We need a standard-size digital servo for model helicopters. Three of them move the swashplate, and pilots feel every bit of slop there, so I want no more than half a degree of play at the horn. At 7.4 V from the receiver's regulated supply it has to stall at 1.35 N m, turn at 667° a second unloaded, and hold 0.36 N m for as long as the pilot asks. That has to cover 4.3 kg on a rod roughly 8 mm out. It needs at least 60° of working travel each way and must survive being driven into its end at stall. It obeys ordinary receiver pulses or a serial frame on the same wire. It lives with vibration, dust, damp and oily exhaust, though we claim no sealing class.

It drops into existing frames: an opening of 20.5 x 41 mm with a relief at one end for the lead, and screws on 48.3 x 9.5 mm through the usual rubber grommets with 4.4 mm necks. There is 30 mm free below the mounting face and 22 mm above it, horn and its screw included. Keep it under 65 g. Pilots swap arms, so the output is the 25-tooth spline, 5.9 mm across, with an M3 screw. Supply a horn too, with 1.5 mm holes for our link screws. The plug is the three-way type for 0.64 mm pins at 2.54 mm.

We'd make 20,000 a year and I want the works cost under 40 dollars. We're a small-drives firm: presses, die casting, lathes, mills, gear cutting down to module 0.3, moulding of plastics, rubber and metal powder, heat treatment, grinding and board assembly, with the usual suppliers of motors, bearings, sensors, castings, springs and fasteners. It should open with a screwdriver, because crashed helicopters strip gears.

---

The torque is modest, but the rod's lever is not. My outer horn holes come out 8.1 mm from the axis, so 1.35 N m at stall is 1,350 / 8.12 = 166 N on the rod. That force acts above the case and tries to tip the output shaft. The lasting load is about a quarter of it: 4.3 kg x 9.81 x 8.12 mm = 0.34 N m. Shaft support, hard teeth and play matter more than anything else here.

**Two hundred to one in a 20 mm case**

A brushless motor would last longer, but it needs a three-phase bridge and rotor sensing, and the cost aim speaks against both. An iron-cored brushed motor has more inertia to reverse. I take a brushed coreless motor, 17 mm across and 17 long, giving 10 mN m at stall and 22,500 rpm. Upright, it leaves 1.5 mm a side of a 20 mm body. Lying down, it would need a right-angle mesh. It stands at the end away from the lead.

The speed asks for 22,500 / 111 rpm, about 202:1. Three meshes would need 5.9:1 each. Even at module 0.3, a 10-tooth pinion then wants a 59-tooth wheel about 18 mm across, and the gear room is only 17.7 mm wide. So there are four: 10:50, 12:48, 14:46 and 13:40. With roughly 67% efficiency, 10 mN m x 202 x 0.67 gives 1.35 N m. The first three meshes are module 0.3, our finest. The last is 0.4 and 3.8 mm wide, because it carries 1.35 N m / 8 mm = 169 N.

The compound gears alternate between two pins, one in the middle and one over the motor, so the axes lie in one line, with 9 mm centres for the first three meshes and 10.6 for the last. The motor's own pinion is in the way of the second pin. A hood in the case carries that pin over it, and the second wheel is shaped like a hat to fit round the hood.

Contact stress in the last mesh is 473 x √(169 / (3.7 x 5.2) x 1.325), about 1,600 MPa, and the third mesh is similar. Both wheels and all three compound pinions are therefore 16MnCr5, case-hardened. The second wheel sees about 1,100 MPa and can be pre-toughened 42CrMo4, with no hardening after hobbing. The first mesh carries about 7 N and is brass. Each steel pinion has its teeth turned down at one end, and these key into a broached wheel. That carries torque through the teeth, where a plain press of 0.015 mm could slip. The gears turn on hardened 2 mm pins. At stall the middle pin bends at about 87 N x 6.3 mm / 0.785 mm³ = 700 MPa, so soft wire is out. Brass bushes spread the pins' load into the plastic.

**Holding the shaft upright**

Two 3 mm bearings stacked above the gear would be compact, but with centres 3 mm apart the upper one would see 166 x 13.15 / 3, over 700 N. I put one in the top case and one in the deck, with the last mesh between them and 13.5 mm between centres. The rod, taken at the horn's face, then puts 166 x 23.4 / 13.5 = 288 N on the upper bearing; each millimetre that a ball link stands higher adds 12.3 N. Tooth load adds about 96 N in the worst direction, 384 N in all. A 6 x 12 x 3 bearing is rated at 295 N static and would be overloaded by a third at stall, so the upper one is 6 x 13 x 3.5 mm, rated at about 440. At the lasting load it sees about 102 N. Its extra width comes out of the gap under the horn's hub, which leaves 0.8 mm, so the horn stands no higher and the lever grows no longer. A ball link 4.5 mm above the horn's face would use up its margin, so I will test for dents in the races with the tallest link in use. I still need its height from you; from 4.5 mm up, the bearing must be stronger. The lower 4 x 10 x 3 bearing sees about 205 N against 270.

Output shaft and wheel are one piece. Its spline, the pocket under the wheel and a blind socket with one flat would each need a separate cut from bar. Metal injection moulding forms all three, and 20,000 a year pays for the tool. The part is then turned, hobbed, hardened on the wheel only, and ground where the bearings sit. The journals slide into the inner rings with 0.01 mm of play, so the gears lift out by hand.

A potentiometer under the lower bearing reads the output directly. A magnetic sensor would not wear, but the potentiometer serves the cost aim. Its split, flatted shaft is pinched by 0.09 mm in the output's socket, so the feedback adds no play. It turns 220°, and a 2 mm hardened pin in the output wheel stops the travel at ±95°, before the track ends. At stall the pin pushes with 1,350 / 5.7 = 237 N on a moulded block, about 58 MPa over the 1.4 x 2.9 mm where they meet.

**Case, oil and wires**

An aluminium case would carry heat better. In 30% glass-filled nylon the three case pieces weigh about 13 g; in aluminium the same walls weigh twice that and take the servo to about 72 g, before any milling cost. So the case is moulded in PA6-GF30, split into top, middle and cover. Motor and electronics go in from below and gears from above. Outside walls are drafted by 0.5° or more, and the body is 20.2 x 40.2 mm at its widest.

The seams close face to face, and 0.6 mm nitrile cords in 0.45 mm grooves are squeezed by a quarter. The four case screws pass inside the cords, so each has its own ring under the head. Another ring runs on the ground shaft behind the upper bearing. A nitrile grommet grips the flat lead. Nitrile suits the oil.

The supplied horn is moulded acetal with four rows of three holes. Its socket is drawn 0.02 mm tight on the spline, but moulding scatter and creep can loosen it, so its tolerance must still be set. A quarter turn is 6.25 teeth, so choosing another row shifts the arm by a quarter tooth, 3.6°.

The board lies flat under the motor, whose tabs solder straight into it. Three thin wires rise to the potentiometer in a loop, so the board can be lifted aside once the motor's tabs are unsoldered. At stall the motor takes 3.4 A x 7.4 V = 25 W. The firmware has to cut this to 0.9 A after 2 s, which leaves 0.9² x 2.2 Ω = 1.8 W. There is no heat sink behind that. If the firmware hangs at stall, the servo can catch fire. A slow fuse in the board's 7.4 V feed is there to end that, but its rating is still open. Before release, tests must show that it rides out hard flying and still blows before a stalled motor can start a fire, though a hot winding draws less than 3.4 A.

**Putting it together**

Bushes and the lower bearing are pressed into the middle case. Motor and potentiometer go in from below, each keyed one way, then the board with its lead and grommet. First gear, pins, second gear, output and third gear follow from above. The top slides on with its bearing, bushes and shaft ring already in place. The cover closes the bottom, and four 28 mm screws from below hold the case together. For stripped gears, take off the horn and those four screws, and lift the top.

**Against the brief**

The model doesn't have the changes that this list calls for yet: its motor is still the one without a margin, and its pins and journals are still the looser ones, in moulded seats. Its board is drawn bare, so the fuse doesn't show.

- Play, 0.5°: missed. Tooth clearance alone gives 0.22 + 0.11 + 0.05 + 0.01, about 0.38°. With pins, bushes and journals I estimate 0.95°. Closer teeth could bind, because moulded bearing seats may bring the last mesh 0.055 mm closer and it has room for only about 0.06. Even with no tooth clearance 0.95 - 0.38 = 0.57° remains, so before release pins and journals must fit closer too, in seats bored in a metal part at either end of the gears; a whole case of metal would be too heavy. The play left has to be worked out, and the metal adds mass and cost.
- Stall torque and speed: 1.35 N m and 667°/s by calculation; to be tested. Neither has a margin: 67% is an estimate, and drag on the speed and voltage lost in lead, fuse and bridge are left out, so the motor must be stronger and slightly faster. With the rod at the horn's face, the upper bearing sees 384 N at stall against about 440.
- Lasting 0.36 N m: the bearings carry it, 102 N against about 440 on the upper one; heat is to be tested and depends on the firmware.
- Travel: met, ±95° to the stops against 60°. At stall the stop sees 58 MPa against about 100 for damp PA6-GF30 at 23 °C; its strength when hot must be worked out, and hitting it at full speed is to be tested.
- Pulse and serial commands: to be tested with the firmware.
- Opening, screw pattern and grommets: met, 20.2 x 40.2 mm in 20.5 x 41, and slots at 48.3 x 9.5 with 4.4 mm slot seats.
- Room: met, 26.4 mm of 30 below the mounting face and 18.7 of 22 above, to the top of the horn screw.
- Flanges: a sideways rod at stall puts about 154 N on each screw and 154 x 4.15 / 7.5 = 85 MPa at the flange root, ignoring its rib. That is too near the nylon's 100 MPa for a hot case: the root must be thickened or shown to hold with its rib. To be tested with vibration.
- Mass under 65 g: to be weighed. I specify 55 g; the pieces, with a bare board, add up to about 59, so that figure is missed and must be corrected. This leaves nearly 6 g for the lead's wire, the board's parts, the metal seats and whatever the stronger motor adds, all still to be worked out.
- Spline, M3 screw, link holes and plug: met, with 25 teeth on 5.9 mm, an M3 thread, 1.5 mm holes and three ways at 2.54 mm.
- Dust, damp and oil: to be tested.
- Opening with a screwdriver: met for the screws; the horn is a tight push fit and has to be eased off its spline.
- Cost: not costed; it must be summed against 40 dollars before release. The moulded case, brushed motor, potentiometer and moulded output blank serve it; the metal seats work against it.

design.py (build123d, millimetres) builds the pieces and their assembly, and ends with product, the parts list, where each made piece names the folder of its shop programs. Its other words: bodies: what moves as one, the first standing still; joins: how the copies of a body hold; joints: a tree, each at 0 in the pose drawn; flexible: thin and springy; stops: copies that meet at the end of a range; couples: gears, screws, belts and cables; cables: drawn only; order: each copy with the way it comes from, and how far; show: about six seconds of the product at work; part_of: the larger machine; in_place: wound, tied or threaded where it sits; yearly: how many are made in a year; spec: the ratings, loads, sizes and flows of such a product; turn: leaves its place by turning; drives: what moves each axis; tools: tool points with their payload; tolerances: datums, sizes and fits that matter, by piece. Part 1 of 2:

FILE: design.py
"""Standard-size digital helicopter servo: coreless motor, four metal spur meshes, potentiometer feedback."""

from collections import namedtuple
from math import acos, cos, degrees, pi, radians, sin, tan

from build123d import *


# ---- Case: x across, y along (output and lead at +y), z up from the base
WIDTH, LENGTH, HEIGHT = 20.0, 40.0, 37.1
CORNER_R, WALL = 1.5, 1.2
DRAFT, DEEP_DRAFT, TOP_DRAFT = 1.0, 0.5, 2.0
LOWER_SEAM, UPPER_SEAM = 3.0, 24.2
BASE_CHAMFER, FLOOR_T = 1.2, 1.0
SHOULDER_Z, RIDGE_Z, SHOULDER_R = 31.9, 35.1, 0.9
RAMP_FOOT_Y, RAMP_HEAD_Y, RIDGE_END_Y, RAMP_R = -14.5, -1.0, 16.5, 4.0
EDGE_R, ROOT_R, SEAM_BREAK = 0.3, 0.5, 0.15
LEAD_IN = 0.3
PAD_Z, PAD_W, PAD_BACK_Y, PAD_FRONT_Y, PAD_FOOT_Y = 35.9, 17.2, -1.3, -13.6, -15.6
PIN_BOSS_R, PLATE_NOTCH_R, PAD_BLEND_R = 2.3, 2.95, 0.4
PLATE_Z, PLATE_FRONT_Y, PLATE_BACK_Y, ROOM_BACK_Y = 36.6, -0.2, 17.2, 15.4
SHAFT_BOSS_D, SHAFT_HOLE_D = 13.2, 6.2
LABEL_W, LABEL_L, LABEL_Y, LABEL_DEPTH, LABEL_GAP, LABEL_R = 15.7, 10.4, -7.7, 0.35, 0.15, 0.5
STICKER_W, STICKER_H, STICKER_Z, STICKER_R = 10.5, 7.4, 8.2, 1.0
FILM = 0.1

# Standard-servo mount: four open slots for rubber grommets
FLANGE_W, FLANGE_SPAN, FLANGE_Z, FLANGE_T, FLANGE_R = 17.0, 53.4, 26.4, 2.3, 1.0
SLOT_PITCH_X, SLOT_PITCH_Y, SLOT_D, SLOT_MOUTH = 9.5, 48.3, 4.4, 2.4
RIB_W, RIB_H, RIB_END_Y, FLANGE_FILLET = 2.3, 1.1, 24.1, 0.7

# Case joints
SCREW_X, SCREW_Y = 7.3, 17.3
SCREW_L, SCREW_HOLE_D, SCREW_PILOT_D, SCREW_PILOT_Z = 28, 2.1, 1.65, 30.8
HEAD_RECESS_D, HEAD_SEAT_Z = 4.1, 1.7
SCREW_RING_BORE, SCREW_RING_CORD, RING_SEAT_D, RING_SEAT_DEPTH = 1.8, 0.5, 3.2, 0.4  # each ring grips its screw's shank
CORNER_BOSS_R, COVER_BOSS_R, CHANNEL_BOSS_R, CHANNEL_W = 2.0, 2.85, 2.35, 1.7
LIP_INSET, LIP_T, LIP_H, LIP_PLAY = 1.2, 0.85, 0.8, 0.05
RING_BORE, RING_CORD, GROOVE_W, GROOVE_DEPTH = 33, 0.6, 0.75, 0.45  # each ring is stretched 4% round its groove's inner wall, and squeezed by a quarter
DECK_Z = 22.1
LEDGE_Y, LEDGE_X, PARTITION_AT = 11.9, 6.7, 5.8
INSIDE_R = WALL / 2  # where partition, ledges, posts and corner blocks meet the middle case's walls
COVER_KEY_W = 2.2  # gaps in the cover's lip take the ledges, so it fits one way only

# ---- Gear train
BACKLASH, TIP_ROOM = 0.01, 0.3  # taken off each tooth, and left round each wheel
FAST_BACKLASH = 0.05  # taken off the two fast wheels, whose play hardly reaches the output
THIRD_BACKLASH, OUTPUT_BACKLASH = 0.03, 0.02  # taken off the two slow wheels, so that they run free at the closest moulded centres
Gear = namedtuple("Gear", "module teeth shift backlash", defaults=[BACKLASH])
PRESSURE_ANGLE = 20
MOTOR_PINION, WHEEL_1 = Gear(0.3, 10, 0.4), Gear(0.3, 50, -0.4, FAST_BACKLASH)
PINION_1, WHEEL_2 = Gear(0.3, 12, 0.4), Gear(0.3, 48, -0.4, FAST_BACKLASH)
PINION_2, WHEEL_3 = Gear(0.3, 14, 0.3), Gear(0.3, 46, -0.3, THIRD_BACKLASH)
PINION_3, OUTPUT_WHEEL = Gear(0.4, 13, 0.35), Gear(0.4, 40, -0.35, OUTPUT_BACKLASH)
END_FLOAT, OUTPUT_FLOAT = 0.1, 0.15  # at each end of a compound gear, and under the upper bearing
OUTPUT_Y = 9.5
MIDDLE_Y = OUTPUT_Y - PINION_3.module * (PINION_3.teeth + OUTPUT_WHEEL.teeth) / 2
MOTOR_Y = MIDDLE_Y - MOTOR_PINION.module * (MOTOR_PINION.teeth + WHEEL_1.teeth) / 2
WHEEL_1_T, WHEEL_2_T, WHEEL_3_T, OUTPUT_T = 1.2, 1.5, 2.0, 3.8
PINION_1_L, PINION_2_L, PINION_3_L, MOTOR_PINION_L = 3.2, 5.35, 6.35, 2.4
STUB_1_D, STUB_2_D, STUB_3_D = 3.9, 4.4, 5.5  # the pinions' teeth, turned down to key into their wheels
STUB_PRESS, THRUST_D, THRUST_L = 0.015, 3.0, 0.2
HAT_D, HAT_BORE_D, HAT_H, HAT_TOP_T = 9.6, 7.8, 5.0, 2.0
PIN_D, PIN_PLAY, MIDDLE_PIN_L, END_PIN_L = 2.0, 0.02, 13, 8.7
BUSH_BORE_D = PIN_D + 0.01  # the pins slide in, and the floors of the bush holes trap them
BUSH_D, BUSH_L, BUSH_FLANGE_D, BUSH_FLANGE_T, BUSH_PRESS, BUSH_BOSS_R = 3.2, 1.4, 4.0, 0.3, 0.03, 2.45  # as turned; a knurl then raises the shank
HOOD_R, HOOD_ROOF_Z, HOOD_TOP_Z = 3.6, 24.2, 26.4
GEAR_1_Z = DECK_Z + BUSH_FLANGE_T + END_FLOAT
GEAR_3_Z = GEAR_1_Z + PINION_1_L + END_FLOAT
PINION_2_Z = HOOD_TOP_Z + BUSH_FLANGE_T + END_FLOAT
UPPER_BUSH_Z = GEAR_3_Z + PINION_3_L + END_FLOAT + BUSH_FLANGE_T
WHEEL_2_Z, OUTPUT_Z, MOTOR_PINION_Z = 24.1, 25.9, 21.4
EDGE = 0.15  # lead-in on small turned parts

# Output shaft: heights from the underside of its gear. One bearing lies in the top case and one in the deck, under gear 1.
Bearing = namedtuple("Bearing", "bore outside width race")
LOWER_BEARING, UPPER_BEARING = Bearing(4, 10, 3, 7.0), Bearing(6, 13, 3.5, 9.5)  # open MR104 and 686, static ratings 270 and 440 N
SEAT_PRESS, JOURNAL_PLAY = 0.05, 0.01  # each outer ring is pressed to a shoulder of its case, and the shaft slides into both inner rings
LOWER_SEAT_D, UPPER_SEAT_D = LOWER_BEARING.outside - SEAT_PRESS, UPPER_BEARING.outside - SEAT_PRESS
LOWER_JOURNAL_D, UPPER_JOURNAL_D = LOWER_BEARING.bore - JOURNAL_PLAY, UPPER_BEARING.bore - JOURNAL_PLAY
ROOF_RELIEF_D, ROOF_RELIEF = 10.4, 0.1
NECK_D, COLLAR_D, COLLAR_TOP, JOURNAL_TOP, RUN_OUT_L = 5.4, 6.7, 6.3, 11.1, 0.8
SEAL_BORE, SEAL_CORD, GLAND_D, GLAND_L = 5.8, 0.7, 7.05, 0.85  # the ring lies in the top case, shut in by the bearing, and is squeezed by a quarter on the ground journal
GLAND_LEAD_L, GLAND_LEAD_ANGLE, GLAND_EDGE_R = 0.3, 20, 0.1  # ISO 3601-2 lead-in, wider at its mouth than the free ring
SHAFT_L, THREAD_D, THREAD_L, TAP_DRILL_D, TAP_DRILL_L = 15.8, 3.0, 5.0, 2.5, 7.0
SPLINE_TEETH, SPLINE_D, SPLINE_ROOT_D, SPLINE_LAND, SPLINE_L = 25, 5.9, 5.3, 0.14, 3.8
SOCKET_D, SOCKET_FLAT, SOCKET_L, SOCKET_LEAD_IN, GUIDE_D, GUIDE_L = 2.55, 0.75, 2.5, 0.1, 2.75, 4.4  # a round guide, then a socket with one flat for the potentiometer
SOCKET_LAND, SOCKET_LEAD_L = 1.2, 0.5  # a narrow land opposite the flat pinches the split shaft
POCKET_INSIDE_D, POCKET_OUTSIDE_D, POCKET_DEPTH, POCKET_R, PIN_WEB_W = 6.8, 12.2, 2.3, 0.8, 4.4
STOP_R, STOP_PIN_D, STOP_PIN_L, STOP_PIN_DEPTH = 5.7, 2.0, 6, 2.5
STOP_HOLE_D, STOP_DRILL_D = 2.03, 1.85  # drilled through, and reamed to a step for the pin
TRAVEL, STOP_OUTSIDE, STOP_L, STOP_Z = 95, 8.5, 4.5, 25.5
LOWER_BEARING_Z, UPPER_BEARING_Z = DECK_Z - LOWER_BEARING.width, OUTPUT_Z + COLLAR_TOP + OUTPUT_FLOAT
NECK_L, TAIL_L, ROOF_Z = OUTPUT_Z - DECK_Z, OUTPUT_Z - LOWER_BEARING_Z, UPPER_BEARING_Z + UPPER_BEARING.width

# ---- Horn: heights from its face
HORN_Z, HORN_D, HORN_T = 44.0, 20.6, 2.3
HORN_HOLE_D, HORN_ROW_R, HORN_HOLE_PITCH = 1.5, 7.35, 3.45
HORN_GROOVE_D, HORN_RING_D, HORN_GROOVE_DEPTH, HORN_RIBS, HORN_RIB_W = 9.0, 6.8, 0.3, 8, 0.4
HORN_RING_H, HORN_RECESS_D, HORN_RECESS_DEPTH = 0.4, 5.7, 0.6
HORN_HUB_D, HORN_HOLE_CLEAR_D, SPLINE_PRESS = 9.0, 3.2, 0.02
HORN_TURN = 90 + 8 * 360 / SPLINE_TEETH
HORN_SCREW_HEAD_D, HORN_SCREW_HEAD_H, HORN_SCREW_L = 4.8, 1.7, 6

# ---- Motor, potentiometer, board
MOTOR_D, MOTOR_L, MOTOR_Z = 17.0, 17.0, 20.2
MOTOR_NOSE_D, MOTOR_NOSE_L, MOTOR_CAP_D, MOTOR_CAP_L = 5.0, 1.0, 15.0, 0.9
NOSE_SEAT_R = MOTOR_NOSE_D / 2 + 0.025
MOTOR_SHAFT_D, MOTOR_SHAFT_L, MOTOR_PLAY = 1.5, 3.6, 0.1
MOTOR_FLAT, SHAFT_PRESS = 0.6, 0.02  # the flat drives the pinion, and the press keeps it on the shaft
MOTOR_KEY_Y, MOTOR_KEY_D, MOTOR_PEG_D, MOTOR_PEG_L = -6.0, 1.5, 1.3, 0.8  # a peg of the deck enters the motor's face, and so fixes its polarity
MOTOR_SCREW_X, MOTOR_SCREW_D, MOTOR_SCREW_L, MOTOR_SEAT_W = 6.0, 1.6, 4, 3.6
MOTOR_TAB_X, MOTOR_TAB_D, MOTOR_TAB_L = 5.0, 1.0, 1.5
POT_W, POT_L, POT_H, POT_EAR_T, POT_ROOM = 10.0, 12.0, 4.5, 0.8, 0.15
POT_SCREW_X, POT_SCREW_D, POT_SCREW_L, POT_PILOT_D, POT_EAR_W = 6.9, 1.7, 5, 1.4, 3.2
POT_PILOT_BORE_D, POT_BOSS_D, POT_BOSS_H = 8.0, 7.95, 1.0  # its boss is centred in the floor of the bearing's seat
POT_KEY_W, POT_KEY_R, POT_KEY_PLAY = 1.4, 4.7, 0.05
POT_SHAFT_D, POT_FLAT, POT_SHAFT_TOP, POT_FLAT_L, POT_TIP, POT_RAMP_L = 2.5, 0.79, 25.5, 3.0, 0.2, 0.55
POT_SLIT_W, POT_SLIT_L = 0.5, 6.7  # the split end springs into the output's socket, so the feedback has no play
POT_TAG_PITCH, POT_TAG_Y, POT_TAG_L = 2.0, 4.5, 1.0
HOUSING_Z = LOWER_BEARING_Z - WALL
POT_Z = HOUSING_Z - POT_ROOM
BOARD_W, BOARD_L, BOARD_T, BOARD_NOTCH_R = 15.6, 35.6, 0.8, 3.05
BOARD_Z = LOWER_SEAM - BOARD_T
LEAD_PAD_Y, LEAD_PAD_PITCH, LEAD_HOLE_D = 14.6, 2.1, 0.9
POT_PAD_Y, POT_HOLE_D, TAB_HOLE_D = 12.2, 0.6, 1.3
POT_LOOP = [(0, 11.5, 9.1, (0, -1, 0)), (0, 6.0, 9.7, (0, -1, 0)), (-2.0, 3.0, 7.8, (-2, 0, -2.0)), (-3.5, 5.8, 5.8, (0.3, 1, 0)), (-1.6, 10.0, 5.8, (0.7, 1, 0))]
FOAM_W, FOAM_L, FOAM_T, FOAM_R, FOAM_Y, FOAM_SEAT_H = 13.0, 4.5, 1.5, 1.5, -6.5, 0.15  # squeezed between cover and board

# ---- Lead, grommet, plug
CORE_D, POT_WIRE_D, LEAD_Z = 1.35, 0.8, 4.6
GROMMET_W, GROMMET_H, GROMMET_RIM, GROMMET_FLANGE_T, GROMMET_NOSE_L = 6.4, 3.2, 0.8, 0.9, 2.6
NECK_SQUEEZE, GRIP_D, LEAD_WEB = 0.15, 1.25, 0.6  # the neck is larger than its notch and the way smaller than the cores
FUNNEL_D, FUNNEL_L = 1.8, 0.8
PLUG_W, PLUG_L, PLUG_T, PLUG_PITCH = 7.7, 14.0, 2.6, 2.54
PLUG_KEY_W, PLUG_KEY_T, PLUG_KEY_L, PLUG_GRIP_W, PLUG_GRIP_L = 1.1, 0.7, 9.4, 1.0, 1.4
PLUG_WINDOW_Y, PLUG_WINDOW_L, PLUG_FINGER_L, PLUG_WAY = 4.4, 1.9, 2.0, 1.7
PLUG_PLACE = Location((-37.7, -10.7, 7.0), (-9, 21, -29))
TIE_W, TIE_T, TIE_SPAN, TIE_HEIGHT, TIE_TAIL_L = 3.2, 0.25, 8.6, 5.6, 22.0
TIE_PLACE = Location((-27.5, 17.2, TIE_HEIGHT / 2), (0, 0, -25))
# The red core from the grommet through two turns of the hank: x, y, z, and the roll of the flat lead
HANK = [
    (-0.3, 31.4, 3.4, -98), (-2.4, 35.4, 2.8, -90), (-6.6, 36.7, 2.4, -80), (-11.3, 34.8, 1.9, -55), (-15.4, 30.7, 0.9, -5),
    (-21.1, 24.2, 0.8, 0), (-26.8, 17.5, 1.2, 25), (-31.6, 11.3, 1.8, 45), (-37.7, 2.8, 1.8, 45), (-43.4, -3.2, 1.9, 55),
    (-47.1, -4.8, 2.1, 90), (-45.7, -1.4, 1.9, 125), (-38.2, 6.2, 1.9, 135), (-30.6, 15.4, 2.4, 135), (-25.2, 25.6, 3.1, 135),
    (-21.8, 29.4, 3.2, 120), (-19.2, 30.1, 3.3, 90), (-20.5, 25.2, 3.2, 50), (-27.4, 15.5, 2.9, 45), (-33.3, 6.1, 2.2, 45),
    (-38.1, -1.1, 1.9, 45), (-43.8, -6.5, 1.9, 55), (-48.6, -7.2, 2.1, 90), (-47.7, -2.6, 1.9, 125), (-39.1, 7.0, 1.9, 135),
    (-31.8, 15.8, 2.4, 135), (-26.3, 26.6, 3.1, 135), (-21.8, 31.0, 3.2, 120), (-17.7, 31.3, 3.3, 90), (-18.6, 25.1, 3.2, 45),
    (-25.1, 16.6, 3.0, 45), (-29.6, 9.0, 2.2, 40),
]

UP = (Align.CENTER, Align.CENTER, Align.MIN)
DOWN = (Align.CENTER, Align.CENTER, Align.MAX)


# ---- Sketches that several pieces share
def level(z):
    return Plane.XY.offset(z)


def lean(height, angle):
    """How far a drafted wall moves over that height."""
    return height * tan(radians(angle))


def drafted(sketch, height, angle):
    """A level sketch drawn up, or down if the height is negative, with all its walls leaning in by the angle."""
    way = Vector(0, 0, 1 if height > 0 else -1)
    walls = []
    for face in sketch.faces():
        block = Solid.extrude(face, way * abs(height))
        sides = block.faces().filter_by(lambda side: abs(side.normal_at().Z) < 0.01)
        walls.append(block.draft(sides, Plane(face.center(), z_dir=way), angle))
    return walls


def tip_d(gear):
    return gear.module * (gear.teeth + 2 + 2 * gear.shift)


def root_d(gear):
    return gear.module * (gear.teeth - 2.5 + 2 * gear.shift)


def base_d(gear):
    return gear.module * gear.teeth * cos(radians(PRESSURE_ANGLE))


def half_tooth(gear, d, backlash):
    """Half the angle that an involute tooth takes up on the diameter d."""
    pitch_d, angle = gear.module * gear.teeth, radians(PRESSURE_ANGLE)
    thickness = gear.module * (pi / 2 + 2 * gear.shift * tan(angle)) - backlash
    roll = acos(min(1, pitch_d * cos(angle) / d))
    return degrees(thickness / pitch_d + tan(angle) - angle - tan(roll) + roll)


def polar(d, angle):
    return (d / 2 * cos(radians(angle)), d / 2 * sin(radians(angle)))


def teeth(gear):
    """The outline of a spur gear, with a tooth on +x."""
    outside, inside, step = tip_d(gear), root_d(gear), 360 / gear.teeth
    flank = [(d, half_tooth(gear, d, gear.backlash)) for d in (inside, (inside + outside) / 2, outside)]
    with BuildSketch() as outline:
        with BuildLine():
            for at in (k * step for k in range(gear.teeth)):
                rise, fall = ([polar(d, at + side * half) for d, half in flank] for side in (-1, 1))
                ThreePointArc(*rise)
                ThreePointArc(rise[-1], polar(outside, at), fall[-1])
                ThreePointArc(*fall[::-1])
                ThreePointArc(fall[0], polar(inside, at + step / 2), polar(inside, at + step - flank[0][1]))
        make_face()
    return outline.sketch


def stub_socket(pinion, stub_d):
    """Corners of the broached hole that grips a pinion's turned-down teeth by their tips. Its keys end on the base circle, clear of the fillets that the hob leaves."""
    inside, outside = base_d(pinion), stub_d - STUB_PRESS
    flank = [(d, half_tooth(pinion, d, 0)) for d in (inside, (inside + outside) / 2, outside)]
    tooth = [(d, -half) for d, half in flank] + [(outside, 0)] + flank[::-1]
    return [polar(d, k * 360 / pinion.teeth + half) for k in range(pinion.teeth) for d, half in tooth]


def wheel_socket(pinion, stub_d):
    """The broached hole's outline; the floors of its grooves lie on one circle, which centres the wheel."""
    with BuildSketch() as outline:
        Polygon(*stub_socket(pinion, stub_d + 0.1), align=None)
        Circle((stub_d - STUB_PRESS) / 2, mode=Mode.INTERSECT)
    return outline.sketch


def serration(press=0.0):
    """Corners of the output spline, with a tooth on +x; of its socket, if made smaller by press."""
    step, land = 360 / SPLINE_TEETH, degrees(SPLINE_LAND / SPLINE_D)
    tooth = [(SPLINE_ROOT_D, land - step / 2), (SPLINE_D, -land), (SPLINE_D, land), (SPLINE_ROOT_D, step / 2 - land)]
    return [polar(d - press, k * step + at) for k in range(SPLINE_TEETH) for d, at in tooth]


def flatted(z, d, flat):
    """A round with one flat, which faces +y at that distance from the axis."""
    with BuildSketch(level(z)) as section:
        Circle(d / 2)
        with Locations((0, flat)):
            Rectangle(d, d, align=(Align.CENTER, Align.MIN), mode=Mode.SUBTRACT)
    return section.sketch


def screw_places():
    return GridLocations(2 * SCREW_X, 2 * SCREW_Y, 2, 2)


def case_plan(z, inset=0.0, boss_r=None):
    """The case's outline, set in by inset; with boss_r, less the four corner bosses."""
    with BuildSketch(level(z)) as plan:
        RectangleRounded(WIDTH - 2 * inset, LENGTH - 2 * inset, max(CORNER_R - inset, 0.3))
        if boss_r:
            with GridLocations(2 * (SCREW_X + WALL), 2 * (SCREW_Y + WALL), 2, 2):
                RectangleRounded(2 * (boss_r + WALL), 2 * (boss_r + WALL), boss_r, mode=Mode.SUBTRACT)
    return plan.sketch


def ring_plan(z, outward=0.0):
    """The inner wall of a seal groove, or a line so far outside it; its corners run round the screws."""
    radius = WIDTH / 2 - LIP_INSET - SCREW_X + outward
    with BuildSketch(level(z)) as plan:
        RectangleRounded(2 * (SCREW_X + radius), 2 * (SCREW_Y + radius), radius)
    return plan.sketch


def key_plan(z):
    """The strip across the case in which the ledges key the cover."""
    with BuildSketch(level(z)) as plan:
        with Locations((0, LEDGE_Y)):
            Rectangle(WIDTH, COVER_KEY_W)
    return plan.sketch


def lip(z, boss_r, on_cover=False):
    """The locating lip: straight lengths inside the walls, between the corner bosses, each with a lead-in. The cover's leaves out the lead's end and the keys."""
    with BuildSketch(level(z)) as plan:
        with GridLocations(WIDTH - 2 * LIP_INSET - LIP_T, 0, 2, 1):
            Rectangle(LIP_T, 2 * (SCREW_Y - boss_r - 0.2))
        with Locations(*[(0, way * (LENGTH / 2 - LIP_INSET - LIP_T / 2)) for way in ((-1,) if on_cover else (-1, 1))]):
            Rectangle(2 * (SCREW_X - boss_r - 0.2), LIP_T)
        if on_cover:
            add(key_plan(0), mode=Mode.SUBTRACT)
    with BuildPart() as lengths:
        add(drafted(plan.sketch, LIP_H, DRAFT))
        crown = lengths.edges().group_by(Axis.Z)[-1]
        chamfer(crown.filter_by(lambda e: min(WIDTH / 2 - abs(e.center().X), LENGTH / 2 - abs(e.center().Y)) < LIP_INSET + 0.1), LEAD_IN)
    return lengths.part


def side_profile(inset, foot_z):
    """The top case from the side: a low shoulder over the motor that climbs to a ridge over the output."""
    end = LENGTH / 2 + 1
    fall = (RIDGE_Z - SHOULDER_Z) * (end - RIDGE_END_Y) / (LENGTH / 2 - RIDGE_END_Y)
    knee = RIDGE_END_Y - inset / 3
    with BuildSketch(Plane.YZ) as profile:
        Polygon((-end, foot_z), (end, foot_z), (end - inset / 3, RIDGE_Z - fall - inset), (knee, RIDGE_Z - inset), (RAMP_HEAD_Y, RIDGE_Z - inset),
                (RAMP_FOOT_Y, SHOULDER_Z - inset), (-end, SHOULDER_Z - inset), align=None)
        fillet(profile.vertices().filter_by(lambda v: abs(v.X) < LENGTH / 2 - 1), RAMP_R)
    return profile.sketch


def pad_plan(z, width, front_y, back_y, radius):
    with BuildSketch(level(z)) as plan:
        with Locations((0, (front_y + back_y) / 2)):
            RectangleRounded(width, back_y - front_y, radius)
    return plan.sketch


def grommet_notch(y, grown=0.0):
    """The notch in the end wall, open toward the lower seam."""
    with BuildSketch(Plane.XZ.offset(-y)) as notch:
        with Locations((0, LOWER_SEAM - grown)):
            Trapezoid(GROMMET_W + 2 * grown, GROMMET_H + 2 * grown, 85, align=(Align.CENTER, Align.MIN))
        fillet(notch.vertices().group_by(Axis.Y)[-1], 0.8 + grown)
    return notch.sketch


def lead_way():
    """The grommet's way for the flat lead: three cores and their webs."""
    with BuildSketch(Plane.XZ) as way:
        with Locations((0, LEAD_Z - LOWER_SEAM)):
            Rectangle(2 * CORE_D, LEAD_WEB)
            with GridLocations(CORE_D, 0, 3, 1):
                Circle(GRIP_D / 2)
    return way.sketch


def lead_funnel():
    """The mouth of the grommet's way, into which the lead's bare end is pushed."""
    with BuildPart() as funnel:
        with Locations(Location((0, GROMMET_NOSE_L, LEAD_Z - LOWER_SEAM), (90, 0, 0))), GridLocations(CORE_D, 0, 3, 1):
            Cone(FUNNEL_D / 2, GRIP_D / 2 - 0.05, FUNNEL_L, align=UP)
    return funnel.part


def hood_bore():
    """The room for the motor's pinion under the hood; toward gear 1 it breaks out as a window."""
    with BuildPart() as bore:
        with Locations((0, MOTOR_Y, DECK_Z)):
            Cone(NOSE_SEAT_R, NOSE_SEAT_R - 0.04, HOOD_ROOF_Z - DECK_Z, align=UP)
    return bore.part


def gland():
    """The room over the upper bearing, from z = 0: a relief for its inner ring, then the shaft ring's lead-in and bore."""
    mouth = (GLAND_D / 2 + lean(GLAND_LEAD_L, GLAND_LEAD_ANGLE), ROOF_RELIEF)
    throat = (GLAND_D / 2, ROOF_RELIEF + GLAND_LEAD_L)
    with BuildPart() as room:
        with BuildSketch(Plane.XZ) as section:
            Polygon((0, 0), (ROOF_RELIEF_D / 2, 0), (ROOF_RELIEF_D / 2, ROOF_RELIEF), mouth, throat, (GLAND_D / 2, GLAND_L), (0, GLAND_L), align=None)
            fillet([section.vertices().sort_by_distance(corner)[0] for corner in (mouth, throat)], GLAND_EDGE_R)
        revolve(axis=Axis.Z)
    return room.part


def motor_room():
    """The middle case's hollow under the deck, for motor and electronics: it leaves the partition, board ledges, corner blocks and potentiometer posts standing."""
    deck_under, pocket_r = DECK_Z - WALL, MOTOR_D / 2 + MOTOR_PLAY
    wall_x, end_y = wall_y(deck_under) - WALL - (LENGTH - WIDTH) / 2, wall_y(deck_under) - WALL
    with BuildSketch(level(deck_under)) as plan:
        Rectangle(2 * wall_x, 2 * end_y)
        with BuildSketch(mode=Mode.SUBTRACT):
            with Locations((0, MOTOR_Y)):
                Circle(pocket_r + WALL)
            split(bisect_by=Plane.XZ.offset(-MOTOR_Y - PARTITION_AT), keep=Keep.BOTTOM)
            with Locations((0, MOTOR_Y + PARTITION_AT)):
                Rectangle(WIDTH, WALL, align=(Align.CENTER, Align.MIN))
            with Locations((0, LEDGE_Y)), GridLocations(LEDGE_X + WIDTH / 2, 0, 2, 1):
                RectangleRounded(WIDTH / 2 - LEDGE_X, WALL, EDGE_R)
            with screw_places():
                Circle(CHANNEL_BOSS_R)
            with GridLocations(2 * SCREW_X + CHANNEL_BOSS_R, 2 * SCREW_Y + CHANNEL_BOSS_R, 2, 2):
                Rectangle(CHANNEL_BOSS_R, CHANNEL_BOSS_R)
        fillet(plan.vertices().filter_by(lambda v: abs(v.X) > wall_x - 0.01 or abs(v.Y) > end_y - 0.01), INSIDE_R)
        with Locations((0, MOTOR_Y)):
            Circle(pocket_r)
        fillet(plan.vertices().filter_by(lambda v: abs(v.X) < SCREW_X and MOTOR_Y + PARTITION_AT + WALL / 2 < v.Y < MIDDLE_Y), INSIDE_R)
        fillet(plan.vertices().filter_by(lambda v: abs(Vector(v.X, v.Y - MOTOR_Y).length - pocket_r) < 0.01), INSIDE_R)
    post_x, post_front = POT_W / 2 + POT_ROOM, OUTPUT_Y - POT_EAR_W / 2 - 0.2
    with BuildSketch(level(deck_under)) as posts:
        with Locations((0, post_front)), GridLocations(post_x + WIDTH / 2, 0, 2, 1):
            RectangleRounded(WIDTH / 2 - post_x, LEDGE_Y - post_front, ROOT_R, align=(Align.CENTER, Align.MIN))
    with BuildPart() as room:
        add(drafted(plan.sketch, LOWER_SEAM - deck_under, -DEEP_DRAFT))
        add(drafted(posts.sketch, POT_Z - POT_H - deck_under, DEEP_DRAFT), mode=Mode.SUBTRACT)
        fillet(room.edges().filter_by(lambda e: abs(e.center().X) > wall_x and abs(e.center().Y - post_front) < 0.1), INSIDE_R)
        fillet(room.edges().group_by(Axis.Z)[-1], ROOT_R)
    return room.part


# ---- Case
def make_top_case():
    pad_slope = (PAD_FRONT_Y - PAD_FOOT_Y) / (PAD_Z - SHOULDER_Z)
    pad_ceiling = PAD_Z - LABEL_DEPTH - WALL
    with BuildPart() as case:
        # Shell, parted under the flanges
        extrude(case_plan(FLANGE_Z), HEIGHT - FLANGE_Z, taper=TOP_DRAFT)
        extrude(side_profile(0, UPPER_SEAM), WIDTH, both=True, mode=Mode.INTERSECT)
        crown = [face for face in case.faces() if face.normal_at().Z > 0.3]
        fillet([edge for face in crown for edge in face.edges() if sum(edge in other.edges() for other in crown) == 1], SHOULDER_R)
        extrude(case_plan(FLANGE_Z), UPPER_SEAM - FLANGE_Z, taper=DEEP_DRAFT)
        chamfer(case.edges().group_by(Axis.Z)[0], SEAM_BREAK)
        # Label pad, with the boss over the middle pin
        loft([pad_plan(SHOULDER_Z - 1, PAD_W + 0.3, PAD_FOOT_Y - pad_slope, PAD_BACK_Y + 0.15, 1.0), pad_plan(PAD_Z, PAD_W, PAD_FRONT_Y, PAD_BACK_Y, 0.8)])
        fillet(case.edges(Select.NEW), PAD_BLEND_R)
        with Locations((0, MIDDLE_Y, PAD_Z)):
            Cone(PIN_BOSS_R + 0.15, PIN_BOSS_R, 1.5, align=DOWN)
        fillet(case.edges().group_by(Axis.Z)[-1], EDGE_R)
        # Plate under the horn
        with BuildSketch(level(RIDGE_Z - 1), mode=Mode.PRIVATE) as plate:
            with Locations((0, (PLATE_FRONT_Y + PLATE_BACK_Y) / 2)):
                RectangleRounded(PAD_W + 0.3, PLATE_BACK_Y - PLATE_FRONT_Y + 0.3, 1.1)
            with Locations((0, MIDDLE_Y)):
                Circle(PLATE_NOTCH_R - 0.1, mode=Mode.SUBTRACT)
        add(drafted(plate.sketch, PLATE_Z - RIDGE_Z + 1, 3 * DRAFT))
        fillet(case.edges().group_by(Axis.Z)[-1], EDGE_R)
        with Locations((0, OUTPUT_Y, PLATE_Z)):
            Cone(SHAFT_BOSS_D / 2 + 0.4, SHAFT_BOSS_D / 2, HEIGHT - PLATE_Z, align=UP)
        extrude(pad_plan(PAD_Z, LABEL_W, LABEL_Y - LABEL_L / 2, LABEL_Y + LABEL_L / 2, 0.3), -LABEL_DEPTH, taper=DRAFT, mode=Mode.SUBTRACT)
        # Mounting flanges, their root fillets and ribs
        with BuildSketch(level(FLANGE_Z)):
            RectangleRounded(FLANGE_W, FLANGE_SPAN, FLANGE_R)
        extrude(amount=FLANGE_T, taper=DRAFT)
        flange_top = FLANGE_Z + FLANGE_T
        roots = case.edges().filter_by(Axis.X).filter_by(lambda e: abs(e.center().Z - flange_top) < 0.01 and abs(e.center().Y) < LENGTH / 2)
        fillet(roots, FLANGE_FILLET)
        with BuildSketch(level(flange_top)):
            SlotOverall(2 * RIB_END_Y, RIB_W, rotation=90)
        extrude(amount=RIB_H, taper=3 * DRAFT)
        fillet(case.edges().filter_by(lambda e: abs(e.center().Z - flange_top - RIB_H) < 0.01 and abs(e.center().Y) > LENGTH / 2), EDGE_R)
        with BuildSketch(level(FLANGE_Z)):
            with GridLocations(SLOT_PITCH_X, SLOT_PITCH_Y, 2, 2):
                Circle(SLOT_D / 2)
            with GridLocations(SLOT_PITCH_X, FLANGE_SPAN, 2, 2):
                Rectangle(SLOT_MOUTH, FLANGE_SPAN - SLOT_PITCH_Y)
        extrude(amount=FLANGE_T + FLANGE_FILLET, taper=-DRAFT, mode=Mode.SUBTRACT)
        # Gear room
        with BuildPart(mode=Mode.SUBTRACT):
            add(drafted(case_plan(UPPER_SEAM, LIP_INSET - LIP_PLAY, CORNER_BOSS_R), HEIGHT - UPPER_SEAM, DRAFT))
            extrude(side_profile(WALL, UPPER_SEAM), WIDTH, both=True, mode=Mode.INTERSECT)
            inner_w, low = PAD_W - 2 * WALL, SHOULDER_Z - WALL - 0.5
            front = PAD_FRONT_Y + 1.1 * WALL
            loft([pad_plan(low, inner_w + 0.3, front - pad_slope * (PAD_Z - low), ROOM_BACK_Y, 0.5),
                  pad_plan(pad_ceiling, inner_w, front - pad_slope * (PAD_Z - pad_ceiling), ROOM_BACK_Y - 0.1, 0.5)])
        # Bearing housing, tied to the walls, and bush bosses
        with BuildSketch(level(RIDGE_Z - WALL / 2), mode=Mode.PRIVATE) as bosses:
            with Locations((0, OUTPUT_Y)):
                Circle(UPPER_BEARING.outside / 2 + WALL)
            with Locations((0, MIDDLE_Y), (0, MOTOR_Y)):
                Circle(BUSH_BOSS_R)
            with Locations((0, (OUTPUT_Y + MOTOR_Y) / 2)):
                Rectangle(WALL, OUTPUT_Y - MOTOR_Y)
            with Locations((0, OUTPUT_Y)):
                Rectangle(WIDTH - 2 * WALL + 0.6, 2 * WALL)
        add(drafted(bosses.sketch, UPPER_BUSH_Z - RIDGE_Z + WALL / 2, DRAFT))
        # Bearing seat, relieved over the inner ring, the shaft ring's gland, and holes
        with Locations((0, OUTPUT_Y, ROOF_Z)):
            Cylinder(UPPER_SEAT_D / 2, ROOF_Z - UPPER_BUSH_Z, align=DOWN, mode=Mode.SUBTRACT)
            add(gland(), mode=Mode.SUBTRACT)
            Cylinder(SHAFT_HOLE_D / 2, HEIGHT - ROOF_Z, align=UP, mode=Mode.SUBTRACT)
        with Locations((0, OUTPUT_Y, UPPER_BUSH_Z)):
            Cone(UPPER_SEAT_D / 2 + LEAD_IN, UPPER_SEAT_D / 2, LEAD_IN, align=UP, mode=Mode.SUBTRACT)
        with Locations((0, MIDDLE_Y, UPPER_BUSH_Z), (0, MOTOR_Y, UPPER_BUSH_Z)):
            Cylinder(BUSH_D / 2, BUSH_L, align=UP, mode=Mode.SUBTRACT)
            Cone(BUSH_D / 2 + EDGE, BUSH_D / 2, EDGE, align=UP, mode=Mode.SUBTRACT)
        with Locations((0, 0, UPPER_SEAM)), screw_places():
            Cylinder(SCREW_PILOT_D / 2, SCREW_PILOT_Z - UPPER_SEAM, align=UP, mode=Mode.SUBTRACT)
            Cone(SCREW_HOLE_D / 2, SCREW_PILOT_D / 2, 0.5, align=UP, mode=Mode.SUBTRACT)
    return case.part


def make_middle_case():
    height, deck_under = UPPER_SEAM - LOWER_SEAM, DECK_Z - WALL
    swell = lean(height / 2, DEEP_DRAFT)
    depth = deck_under - LOWER_SEAM
    with BuildPart() as case:
        extrude(case_plan(LOWER_SEAM, -swell), height, taper=DEEP_DRAFT)
        chamfer(case.edges().group_by(Axis.Z)[0], SEAM_BREAK)
        add(motor_room(), mode=Mode.SUBTRACT)
        # Screw channels, open to the room
        with BuildSketch(level(deck_under), mode=Mode.PRIVATE) as channels:
            with Locations(Location((SCREW_X, SCREW_Y), 225)):
                Circle(SCREW_HOLE_D / 2 + 0.05)
                Rectangle(2 * CORNER_BOSS_R, CHANNEL_W, align=(Align.MIN, Align.CENTER))
            mirror(about=Plane.YZ)
            mirror(about=Plane.XZ)
        add(drafted(channels.sketch, -depth, -DEEP_DRAFT), mode=Mode.SUBTRACT)
        # Room for the cover's lip through the partition, and the grommet's notch
        with BuildSketch(level(LOWER_SEAM), mode=Mode.PRIVATE) as lip_room:
            with Locations((0, MOTOR_Y + PARTITION_AT + WALL / 2)):
                Rectangle(WIDTH + 2 * (swell - WALL), WALL + 4 * INSIDE_R)
            Rectangle(WIDTH - 2 * (LIP_INSET + LIP_T + 0.1), LENGTH, mode=Mode.SUBTRACT)
        add(drafted(lip_room.sketch, LIP_H + 0.1, DEEP_DRAFT), mode=Mode.SUBTRACT)
        extrude(grommet_notch(LENGTH / 2 + 1), 1 + WALL + 0.3, mode=Mode.SUBTRACT)
        # Under the deck: motor seat with its peg, and bush boss
        with BuildSketch(level(deck_under), mode=Mode.PRIVATE) as seat:
            with Locations((0, MOTOR_Y)):
                SlotCenterToCenter(2 * MOTOR_SCREW_X, MOTOR_SEAT_W)
                Circle(HOOD_R)
                SlotCenterPoint((0, MOTOR_KEY_Y / 2), (0, MOTOR_KEY_Y), MOTOR_PEG_D + WALL)
            with Locations((0, MIDDLE_Y)):
                Circle(BUSH_BOSS_R)
        add(drafted(seat.sketch, MOTOR_Z - deck_under, DRAFT))
        with Locations((0, MOTOR_Y + MOTOR_KEY_Y, MOTOR_Z)):
            Cone(MOTOR_PEG_D / 2 - EDGE, MOTOR_PEG_D / 2, MOTOR_PEG_L, align=DOWN)
        # The lower bearing's housing, with ribs to the walls and the partition
        with BuildSketch(level(deck_under), mode=Mode.PRIVATE) as braces:
            with Locations((0, OUTPUT_Y)):
                Circle(LOWER_BEARING.outside / 2 + WALL)
                Rectangle(WALL, LENGTH - WALL - 2 * OUTPUT_Y + 0.4)
                for turn in (-30, 30):
                    Rectangle(WALL, WIDTH, rotation=turn, align=(Align.CENTER, Align.MAX))
            with Locations((0, MIDDLE_Y)):
                Rectangle(WIDTH, LENGTH, align=(Align.CENTER, Align.MIN), mode=Mode.INTERSECT)
        add(drafted(braces.sketch, HOUSING_Z - deck_under, DRAFT))
        # Lip, gear well and seal groove
        add(lip(UPPER_SEAM, CORNER_BOSS_R))
        add(drafted(case_plan(UPPER_SEAM, LIP_INSET + LIP_T, CORNER_BOSS_R), DECK_Z - UPPER_SEAM, DRAFT), mode=Mode.SUBTRACT)
        extrude(ring_plan(UPPER_SEAM, GROOVE_W) - ring_plan(UPPER_SEAM), -GROOVE_DEPTH, mode=Mode.SUBTRACT)
        # Stop blocks that cradle the pin, joined to the well's walls and clear of gear 1 and the bearing
        with BuildSketch(level(DECK_Z), mode=Mode.PRIVATE) as stops:
            with Locations(Location((0, OUTPUT_Y), 90 - TRAVEL)):
                with Locations((STOP_OUTSIDE, -0.3)):
                    Rectangle(STOP_OUTSIDE - LOWER_BEARING.outside / 2, STOP_L, align=(Align.MAX, Align.MAX))
                Circle(LOWER_BEARING.outside / 2 + LEAD_IN, mode=Mode.SUBTRACT)
                with Locations((STOP_R, 0)):
                    Circle(STOP_PIN_D / 2, mode=Mode.SUBTRACT)
            with Locations((0, MIDDLE_Y)):
                Circle(tip_d(WHEEL_1) / 2 + TIP_ROOM, mode=Mode.SUBTRACT)
            mirror(about=Plane.YZ)
        add(drafted(stops.sketch, STOP_Z - DECK_Z, DEEP_DRAFT))
        # Hood over the motor's pinion, clear of gear 1
        with BuildPart():
            with Locations((0, MOTOR_Y, DECK_Z)):
                Cone(HOOD_R, HOOD_R - 0.05, HOOD_ROOF_Z + 0.9 - DECK_Z, align=UP)
            with Locations((0, MIDDLE_Y, DECK_Z)):
                Cone(tip_d(WHEEL_1) / 2 + TIP_ROOM, tip_d(WHEEL_1) / 2 + TIP_ROOM + 0.05, HOOD_TOP_Z - DECK_Z, align=UP, mode=Mode.SUBTRACT)
        with Locations((0, MOTOR_Y, HOOD_ROOF_Z)):
            Cone(BUSH_BOSS_R, BUSH_BOSS_R - 0.04, HOOD_TOP_Z - HOOD_ROOF_Z, align=UP)
        # Seat of the lower bearing; the hole in its floor centres and keys the potentiometer
        with Locations((0, OUTPUT_Y, DECK_Z)):
            Cylinder(LOWER_SEAT_D / 2, LOWER_BEARING.width, align=DOWN, mode=Mode.SUBTRACT)
            Cone(LOWER_SEAT_D / 2, LOWER_SEAT_D / 2 + LEAD_IN, LEAD_IN, align=DOWN, mode=Mode.SUBTRACT)
        with Locations((0, OUTPUT_Y, HOUSING_Z)):
            Cylinder(POT_PILOT_BORE_D / 2, WALL, align=UP, mode=Mode.SUBTRACT)
            Cone(POT_PILOT_BORE_D / 2 + LEAD_IN, POT_PILOT_BORE_D / 2, LEAD_IN, align=UP, mode=Mode.SUBTRACT)
            Box(POT_KEY_W + 2 * POT_KEY_PLAY, POT_KEY_R + POT_KEY_PLAY, WALL, align=(Align.CENTER, Align.MIN, Align.MIN), mode=Mode.SUBTRACT)
        # Holes
        with Locations((0, MOTOR_Y, MOTOR_Z)):
            Cylinder(NOSE_SEAT_R, DECK_Z - MOTOR_Z, align=UP, mode=Mode.SUBTRACT)
            Cone(NOSE_SEAT_R + LEAD_IN, NOSE_SEAT_R, LEAD_IN, align=UP, mode=Mode.SUBTRACT)
            with GridLocations(2 * MOTOR_SCREW_X, 0, 2, 1):
                Cylinder(MOTOR_SCREW_D / 2 + 0.1, DECK_Z - MOTOR_Z, align=UP, mode=Mode.SUBTRACT)
        add(hood_bore(), mode=Mode.SUBTRACT)
        with Locations((0, MIDDLE_Y, DECK_Z), (0, MOTOR_Y, HOOD_TOP_Z)):
            Cylinder(BUSH_D / 2, BUSH_L, align=DOWN, mode=Mode.SUBTRACT)
            Cone(BUSH_D / 2, BUSH_D / 2 + EDGE, EDGE, align=DOWN, mode=Mode.SUBTRACT)
        with Locations((0, OUTPUT_Y, POT_Z - POT_H)), GridLocations(2 * POT_SCREW_X, 0, 2, 1):
            Cylinder(POT_PILOT_D / 2, deck_under - POT_Z + POT_H, align=UP, mode=Mode.SUBTRACT)
        with Locations((0, 0, deck_under)), screw_places():
            Cylinder(SCREW_HOLE_D / 2, UPPER_SEAM - deck_under, align=UP, mode=Mode.SUBTRACT)
    return case.part


def make_bottom_cover():
    with BuildPart() as cover:
        extrude(case_plan(LOWER_SEAM), -LOWER_SEAM, taper=DRAFT)
        chamfer(cover.edges().group_by(Axis.Z)[0], BASE_CHAMFER)
        # Locating lip, tray, the foam's seat and seal groove
        add(lip(LOWER_SEAM, COVER_BOSS_R, on_cover=True))
        add(drafted(case_plan(LOWER_SEAM, LIP_INSET + LIP_T, COVER_BOSS_R), FLOOR_T - LOWER_SEAM, DRAFT), mode=Mode.SUBTRACT)
        fillet(cover.faces().filter_by(Plane.XY).sort_by(Axis.Z)[1].edges(), ROOT_R)
        extrude(pad_plan(FLOOR_T, FOAM_W + 0.4, FOAM_Y - FOAM_L / 2 - 0.2, FOAM_Y + FOAM_L / 2 + 0.2, FOAM_R), FOAM_SEAT_H)
        extrude(ring_plan(LOWER_SEAM, GROOVE_W) - ring_plan(LOWER_SEAM), -GROOVE_DEPTH, mode=Mode.SUBTRACT)
        # Screw recesses with seats for their rings
        with screw_places():
            Cone(HEAD_RECESS_D / 2 + 0.03, HEAD_RECESS_D / 2, HEAD_SEAT_Z, align=UP, mode=Mode.SUBTRACT)
            Cylinder(RING_SEAT_D / 2, HEAD_SEAT_Z + RING_SEAT_DEPTH, align=UP, mode=Mode.SUBTRACT)
            Cylinder(SCREW_HOLE_D / 2, LOWER_SEAM, align=UP, mode=Mode.SUBTRACT)
    return cover.part


def make_horn():
    socket_top = OUTPUT_Z + SHAFT_L - HORN_Z
    with BuildPart() as horn:
        Cone(HORN_D / 2, HORN_D / 2 - lean(HORN_T, DRAFT), HORN_T, align=DOWN)
        fillet(horn.edges().group_by(Axis.Z)[-1], 0.2)
        with Locations((0, 0, -HORN_T)):
            Cone(HORN_HUB_D / 2 - 0.1, HORN_HUB_D / 2, SPLINE_L - socket_top - HORN_T, align=DOWN)
        fillet(horn.edges().filter_by(GeomType.CIRCLE).group_by(Axis.Z)[1].sort_by(SortBy.RADIUS)[0], ROOT_R)
        # A raised ring round the screw, with ribs that slope down across a groove
        Cone(HORN_GROOVE_D / 2 - 0.1, HORN_RING_D / 2 - 0.05, HORN_RING_H, align=UP)
        with BuildSketch(level(HORN_RING_H)):
            Circle(HORN_GROOVE_D / 2)
            Circle(HORN_RING_D / 2, mode=Mode.SUBTRACT)
            with PolarLocations(HORN_GROOVE_D / 2, HORN_RIBS):
                Rectangle(HORN_GROOVE_D - HORN_RING_D + 1, HORN_RIB_W, mode=Mode.SUBTRACT)
        extrude(amount=-HORN_RING_H - HORN_GROOVE_DEPTH, taper=DRAFT, mode=Mode.SUBTRACT)
        with BuildSketch(level(HORN_RING_H)):
            Circle(HORN_RECESS_D / 2)
        extrude(amount=-HORN_RING_H - HORN_RECESS_DEPTH, taper=DRAFT, mode=Mode.SUBTRACT)
        with PolarLocations(HORN_ROW_R, 4), GridLocations(0, HORN_HOLE_PITCH, 1, 3):
            Hole(HORN_HOLE_D / 2, HORN_T)
        Hole(HORN_HOLE_CLEAR_D / 2, -socket_top)
        with BuildSketch(level(socket_top)):
            Polygon(*serration(SPLINE_PRESS), align=None)
        extrude(amount=-SPLINE_L, mode=Mode.SUBTRACT)
        with Locations((0, 0, socket_top - SPLINE_L)):
            Cone(SPLINE_D / 2 + 0.15, SPLINE_ROOT_D / 2 - 0.05, 0.45, align=UP, mode=Mode.SUBTRACT)
    return horn.part


def make_top_label():
    with BuildPart() as label:
        with BuildSketch():
            RectangleRounded(LABEL_W - 2 * LABEL_GAP, LABEL_L - 2 * LABEL_GAP, LABEL_R)
        extrude(amount=FILM)
    return label.part


def make_number_sticker():
    with BuildPart() as sticker:
        with BuildSketch():
            RectangleRounded(STICKER_W, STICKER_H, STICKER_R)
        extrude(amount=FILM)
    return sticker.part


# ---- Gears
def pinion_blank(gear, length, stub_d=None, stub_l=0.0, thrust=0.0):
    """The turned outside of a pinion as (diameter, z) from the bottom up. Its teeth are turned down to stub_d at the bottom, or at the top if it has a thrust collar."""
    tip = tip_d(gear)
    if thrust:
        foot = [(THRUST_D, 0), (THRUST_D, thrust), (tip - 2 * EDGE, thrust), (tip, thrust + EDGE)]
        return foot + [(tip, length - stub_l), (stub_d, length - stub_l), (stub_d, length - EDGE), (stub_d - 2 * EDGE, length)]
    foot = [(stub_d - 2 * EDGE, 0), (stub_d, EDGE), (stub_d, stub_l), (tip, stub_l)] if stub_d else [(tip - 2 * EDGE, 0), (tip, EDGE)]
    return foot + [(tip, length - EDGE), (tip - 2 * EDGE, length)]


MOTOR_PINION_BLANK = pinion_blank(MOTOR_PINION, MOTOR_PINION_L)
PINION_1_BLANK = pinion_blank(PINION_1, PINION_1_L, STUB_1_D, WHEEL_1_T)
PINION_2_BLANK = pinion_blank(PINION_2, PINION_2_L, STUB_2_D, WHEEL_2_Z + HAT_H - PINION_2_Z)
PINION_3_BLANK = pinion_blank(PINION_3, PINION_3_L, STUB_3_D, WHEEL_3_T, THRUST_L)


def make_pinion(gear, blank, bore=None):
    """It runs on a pin, unless its bore has a section of its own."""
    length = blank[-1][1]
    with BuildPart() as pinion:
        extrude(teeth(gear), length)
        with BuildSketch(Plane.XZ):
            Polygon((0, 0), *[(d / 2, z) for d, z in blank], (0, length), align=None)
        revolve(axis=Axis.Z, mode=Mode.INTERSECT)
        if bore:
            extrude(bore, length, mode=Mode.SUBTRACT)
        else:
            Hole((PIN_D + PIN_PLAY) / 2)
    return pinion.part


def make_motor_pinion():
    return make_pinion(MOTOR_PINION, MOTOR_PINION_BLANK, flatted(0, MOTOR_SHAFT_D - SHAFT_PRESS, MOTOR_FLAT))


def make_first_pinion():
    return make_pinion(PINION_1, PINION_1_BLANK)


def make_second_pinion():
    return make_pinion(PINION_2, PINION_2_BLANK)


def make_third_pinion():
    return make_pinion(PINION_3, PINION_3_BLANK)


def make_wheel(gear, thickness, pinion, stub_d):
    with BuildPart() as wheel:
        extrude(teeth(gear), thickness)
        extrude(wheel_socket(pinion, stub_d), thickness, mode=Mode.SUBTRACT)
    return wheel.part


def make_first_wheel():
    return make_wheel(WHEEL_1, WHEEL_1_T, PINION_1, STUB_1_D)


def make_third_wheel():
    return make_wheel(WHEEL_3, WHEEL_3_T, PINION_3, STUB_3_D)

def make_second_wheel():
    """Shaped like a hat, to cover the hood that carries its pin."""
    with BuildPart() as wheel:
        Cylinder(HAT_D / 2, HAT_H, align=UP)
        chamfer(wheel.edges().group_by(Axis.Z)[-1], 2 * EDGE)
        extrude(teeth(WHEEL_2), WHEEL_2_T)
        Cylinder(HAT_BORE_D / 2, HAT_H - HAT_TOP_T, align=UP, mode=Mode.SUBTRACT)
        extrude(wheel_socket(PINION_2, STUB_2_D), HAT_H, mode=Mode.SUBTRACT)
    return wheel.part


# The turned outside of the output shaft as (diameter, z), from the gear to each end
SHAFT_BLANK = [(COLLAR_D, OUTPUT_T), (COLLAR_D, COLLAR_TOP), (UPPER_JOURNAL_D, COLLAR_TOP), (UPPER_JOURNAL_D, SHAFT_L - 0.6), (UPPER_JOURNAL_D - 0.7, SHAFT_L)]
TAIL_BLANK = [(NECK_D, 0), (NECK_D, -NECK_L), (LOWER_JOURNAL_D, -NECK_L), (LOWER_JOURNAL_D, 0.4 - TAIL_L), (LOWER_JOURNAL_D - 2 * EDGE, -TAIL_L)]


def output_hollows():
    """What the mould leaves hollow in the output gear, all open downward: the potentiometer's guide and socket, and a pocket round the neck."""
    ledge = GUIDE_L - TAIL_L
    with BuildPart() as hollows:
        with Locations((0, 0, -TAIL_L)):
            Cylinder(GUIDE_D / 2, GUIDE_L, align=UP)
            Cone(GUIDE_D / 2 + EDGE, GUIDE_D / 2, 2 * EDGE, align=UP)
        with BuildSketch(level(ledge)):
            add(flatted(0, SOCKET_D, SOCKET_FLAT))
            with Locations((0, -SOCKET_LAND)):
                Rectangle(SOCKET_D, SOCKET_D, align=(Align.CENTER, Align.MAX), mode=Mode.SUBTRACT)
        extrude(amount=SOCKET_L)
        add(drafted(flatted(ledge, SOCKET_D + 1.6 * SOCKET_LEAD_IN, SOCKET_FLAT + SOCKET_LEAD_IN), SOCKET_LEAD_L, 20))
        with BuildSketch(mode=Mode.PRIVATE) as pocket:
            Circle(POCKET_OUTSIDE_D / 2)
            Circle(POCKET_INSIDE_D / 2, mode=Mode.SUBTRACT)
            Rectangle(POCKET_OUTSIDE_D, PIN_WEB_W, align=(Align.MIN, Align.CENTER), mode=Mode.SUBTRACT)
            fillet(pocket.vertices().filter_by(lambda v: abs(v.Y) > 1), POCKET_R)
        add(drafted(pocket.sketch, POCKET_DEPTH, DRAFT))
    return hollows.part


def make_output_gear():
    with BuildPart() as gear:
        with BuildSketch(Plane.XZ):
            Polygon((0, -TAIL_L), *[(d / 2, z) for d, z in TAIL_BLANK[::-1] + SHAFT_BLANK], (0, SHAFT_L), align=None)
        revolve(axis=Axis.Z)
        # The spline's flutes run out on a cone, which leads the shaft ring onto its journal
        with BuildSketch(level(JOURNAL_TOP)):
            Circle(COLLAR_D / 2)
            Polygon(*serration(), align=None, mode=Mode.SUBTRACT)
        extrude(amount=SHAFT_L - JOURNAL_TOP, mode=Mode.SUBTRACT)
        with Locations((0, 0, JOURNAL_TOP)):
            Cone(UPPER_JOURNAL_D / 2, SPLINE_ROOT_D / 2 - 0.02, RUN_OUT_L, align=UP)
        extrude(teeth(OUTPUT_WHEEL), OUTPUT_T)
        add(output_hollows(), mode=Mode.SUBTRACT)
        # Horn thread, and the stop pin's stepped hole
        with Locations((0, 0, SHAFT_L)):
            Hole(TAP_DRILL_D / 2, TAP_DRILL_L)
            Hole(THREAD_D / 2, THREAD_L)
        with Locations((STOP_R, 0, 0)):
            Cylinder(STOP_DRILL_D / 2, OUTPUT_T, align=UP, mode=Mode.SUBTRACT)
            Cylinder(STOP_HOLE_D / 2, STOP_PIN_DEPTH, align=UP, mode=Mode.SUBTRACT)
    return gear.part


def make_pin_bush():
    """Shank from z = 0, flange on top."""
    with BuildPart() as bush:
        Cylinder((BUSH_D + BUSH_PRESS) / 2, BUSH_L, align=UP)
        chamfer(bush.edges().group_by(Axis.Z)[0], EDGE)
        with Locations((0, 0, BUSH_L + BUSH_FLANGE_T)):
            Cylinder(BUSH_FLANGE_D / 2, BUSH_FLANGE_T, align=DOWN)
            CounterSinkHole(BUSH_BORE_D / 2, BUSH_BORE_D / 2 + EDGE, counter_sink_angle=90)
    return bush.part


# ---- Electrics
def board_holes():
    """(x, y, diameter) of the holes for the motor's tabs, the lead and the potentiometer's wires."""
    return ([(x, MOTOR_Y, TAB_HOLE_D) for x in (-MOTOR_TAB_X, MOTOR_TAB_X)] + [(k * LEAD_PAD_PITCH, LEAD_PAD_Y, LEAD_HOLE_D) for k in (-1, 0, 1)]
            + [(k * POT_TAG_PITCH, POT_PAD_Y, POT_HOLE_D) for k in (-1, 0, 1)])


def make_control_board():
    with BuildPart() as board:
        with BuildSketch():
            Rectangle(BOARD_W, BOARD_L)
            with GridLocations(2 * (SCREW_X + WALL), 2 * (SCREW_Y + WALL), 2, 2):
                RectangleRounded(2 * (BOARD_NOTCH_R + WALL), 2 * (BOARD_NOTCH_R + WALL), BOARD_NOTCH_R, mode=Mode.SUBTRACT)
            for x, y, d in board_holes():
                with Locations((x, y)):
                    Circle(d / 2, mode=Mode.SUBTRACT)
        extrude(amount=BOARD_T)
    return board.part


def make_foam_pad():
    with BuildPart() as pad:
        with BuildSketch():
            RectangleRounded(FOAM_W, FOAM_L, FOAM_R)
        extrude(amount=FOAM_T)
    return pad.part


def make_grommet():
    """Along y, with the case's outer wall at y = 0 and the lower seam at z = 0."""
    neck_l = WALL + 0.1
    with BuildPart() as grommet:
        extrude(Pos(0, 0, -LOWER_SEAM) * grommet_notch(0, NECK_SQUEEZE), neck_l)
        with BuildSketch(Plane.XZ.offset(neck_l)):
            with Locations((0, 0.1)):
                RectangleRounded(GROMMET_W + 2 * GROMMET_RIM, GROMMET_H + GROMMET_RIM, 0.6, align=(Align.CENTER, Align.MIN))
        extrude(amount=GROMMET_FLANGE_T)
        with BuildSketch(Plane.XZ):
            with Locations((0, LEAD_Z - LOWER_SEAM)):
                RectangleRounded(GROMMET_W + 2 * GROMMET_RIM, GROMMET_H + 2 * GROMMET_RIM, 1.2)
        with BuildSketch(Plane.XZ.offset(-GROMMET_NOSE_L)):
            with Locations((0, LEAD_Z - LOWER_SEAM)):
                RectangleRounded(GROMMET_W, GROMMET_H + 0.2, 1.2)
        loft()
        extrude(lead_way(), 2 * GROMMET_NOSE_L, both=True, mode=Mode.SUBTRACT)
        add(lead_funnel(), mode=Mode.SUBTRACT)
    return grommet.part


# ---- Bought parts
def make_motor():
    """The can and the magnet in its middle, with its face on z = 0."""
    with BuildPart() as motor:
        Cylinder(MOTOR_D / 2, MOTOR_L - MOTOR_CAP_L, align=DOWN)
        chamfer(motor.edges().filter_by(GeomType.CIRCLE), 0.3)
        Cylinder(MOTOR_CAP_D / 2, MOTOR_L, align=DOWN)
        Cylinder(MOTOR_NOSE_D / 2, MOTOR_NOSE_L, align=UP)
        with Locations((0, 0, -MOTOR_L)), GridLocations(2 * MOTOR_TAB_X, 0, 2, 1):
            Cylinder(MOTOR_TAB_D / 2, MOTOR_TAB_L, align=DOWN)
        with GridLocations(2 * MOTOR_SCREW_X, 0, 2, 1):
            Cylinder(MOTOR_SCREW_D / 2, 2.5, align=DOWN, mode=Mode.SUBTRACT)
        with Locations((0, MOTOR_KEY_Y)):
            Hole(MOTOR_KEY_D / 2, 1.5)
        with Locations((0, 0, -3)):
            Cylinder(MOTOR_D / 2 - 1, MOTOR_L - 5, align=DOWN, mode=Mode.SUBTRACT)
            Cylinder(MOTOR_D / 2 - 2.2, MOTOR_L - 6.7, align=DOWN)
        Cylinder(MOTOR_SHAFT_D / 2 + 0.02, 2 * MOTOR_L, mode=Mode.SUBTRACT)  # open at the rear, where a pin backs the shaft while the pinion is pressed on
    return motor.part


def make_rotor():
    """Shaft, commutator plate and self-supporting winding."""
    with BuildPart() as rotor:
        with Locations((0, 0, -3.2)):
            Cylinder(MOTOR_D / 2 - 1.2, MOTOR_L - 5.4, align=DOWN)
            Cylinder(MOTOR_D / 2 - 2.0, MOTOR_L - 6.6, align=DOWN, mode=Mode.SUBTRACT)
        with Locations((0, 0, MOTOR_SHAFT_L)):
            Cylinder(MOTOR_SHAFT_D / 2, MOTOR_SHAFT_L + MOTOR_L - 0.6, align=DOWN)
        chamfer(rotor.edges().group_by(Axis.Z)[-1], 0.2)
        with Locations((0, MOTOR_FLAT, MOTOR_PINION_Z - MOTOR_Z)):
            Box(MOTOR_SHAFT_D, MOTOR_SHAFT_D, MOTOR_SHAFT_L, align=(Align.CENTER, Align.MIN, Align.MIN), mode=Mode.SUBTRACT)
    return rotor.part
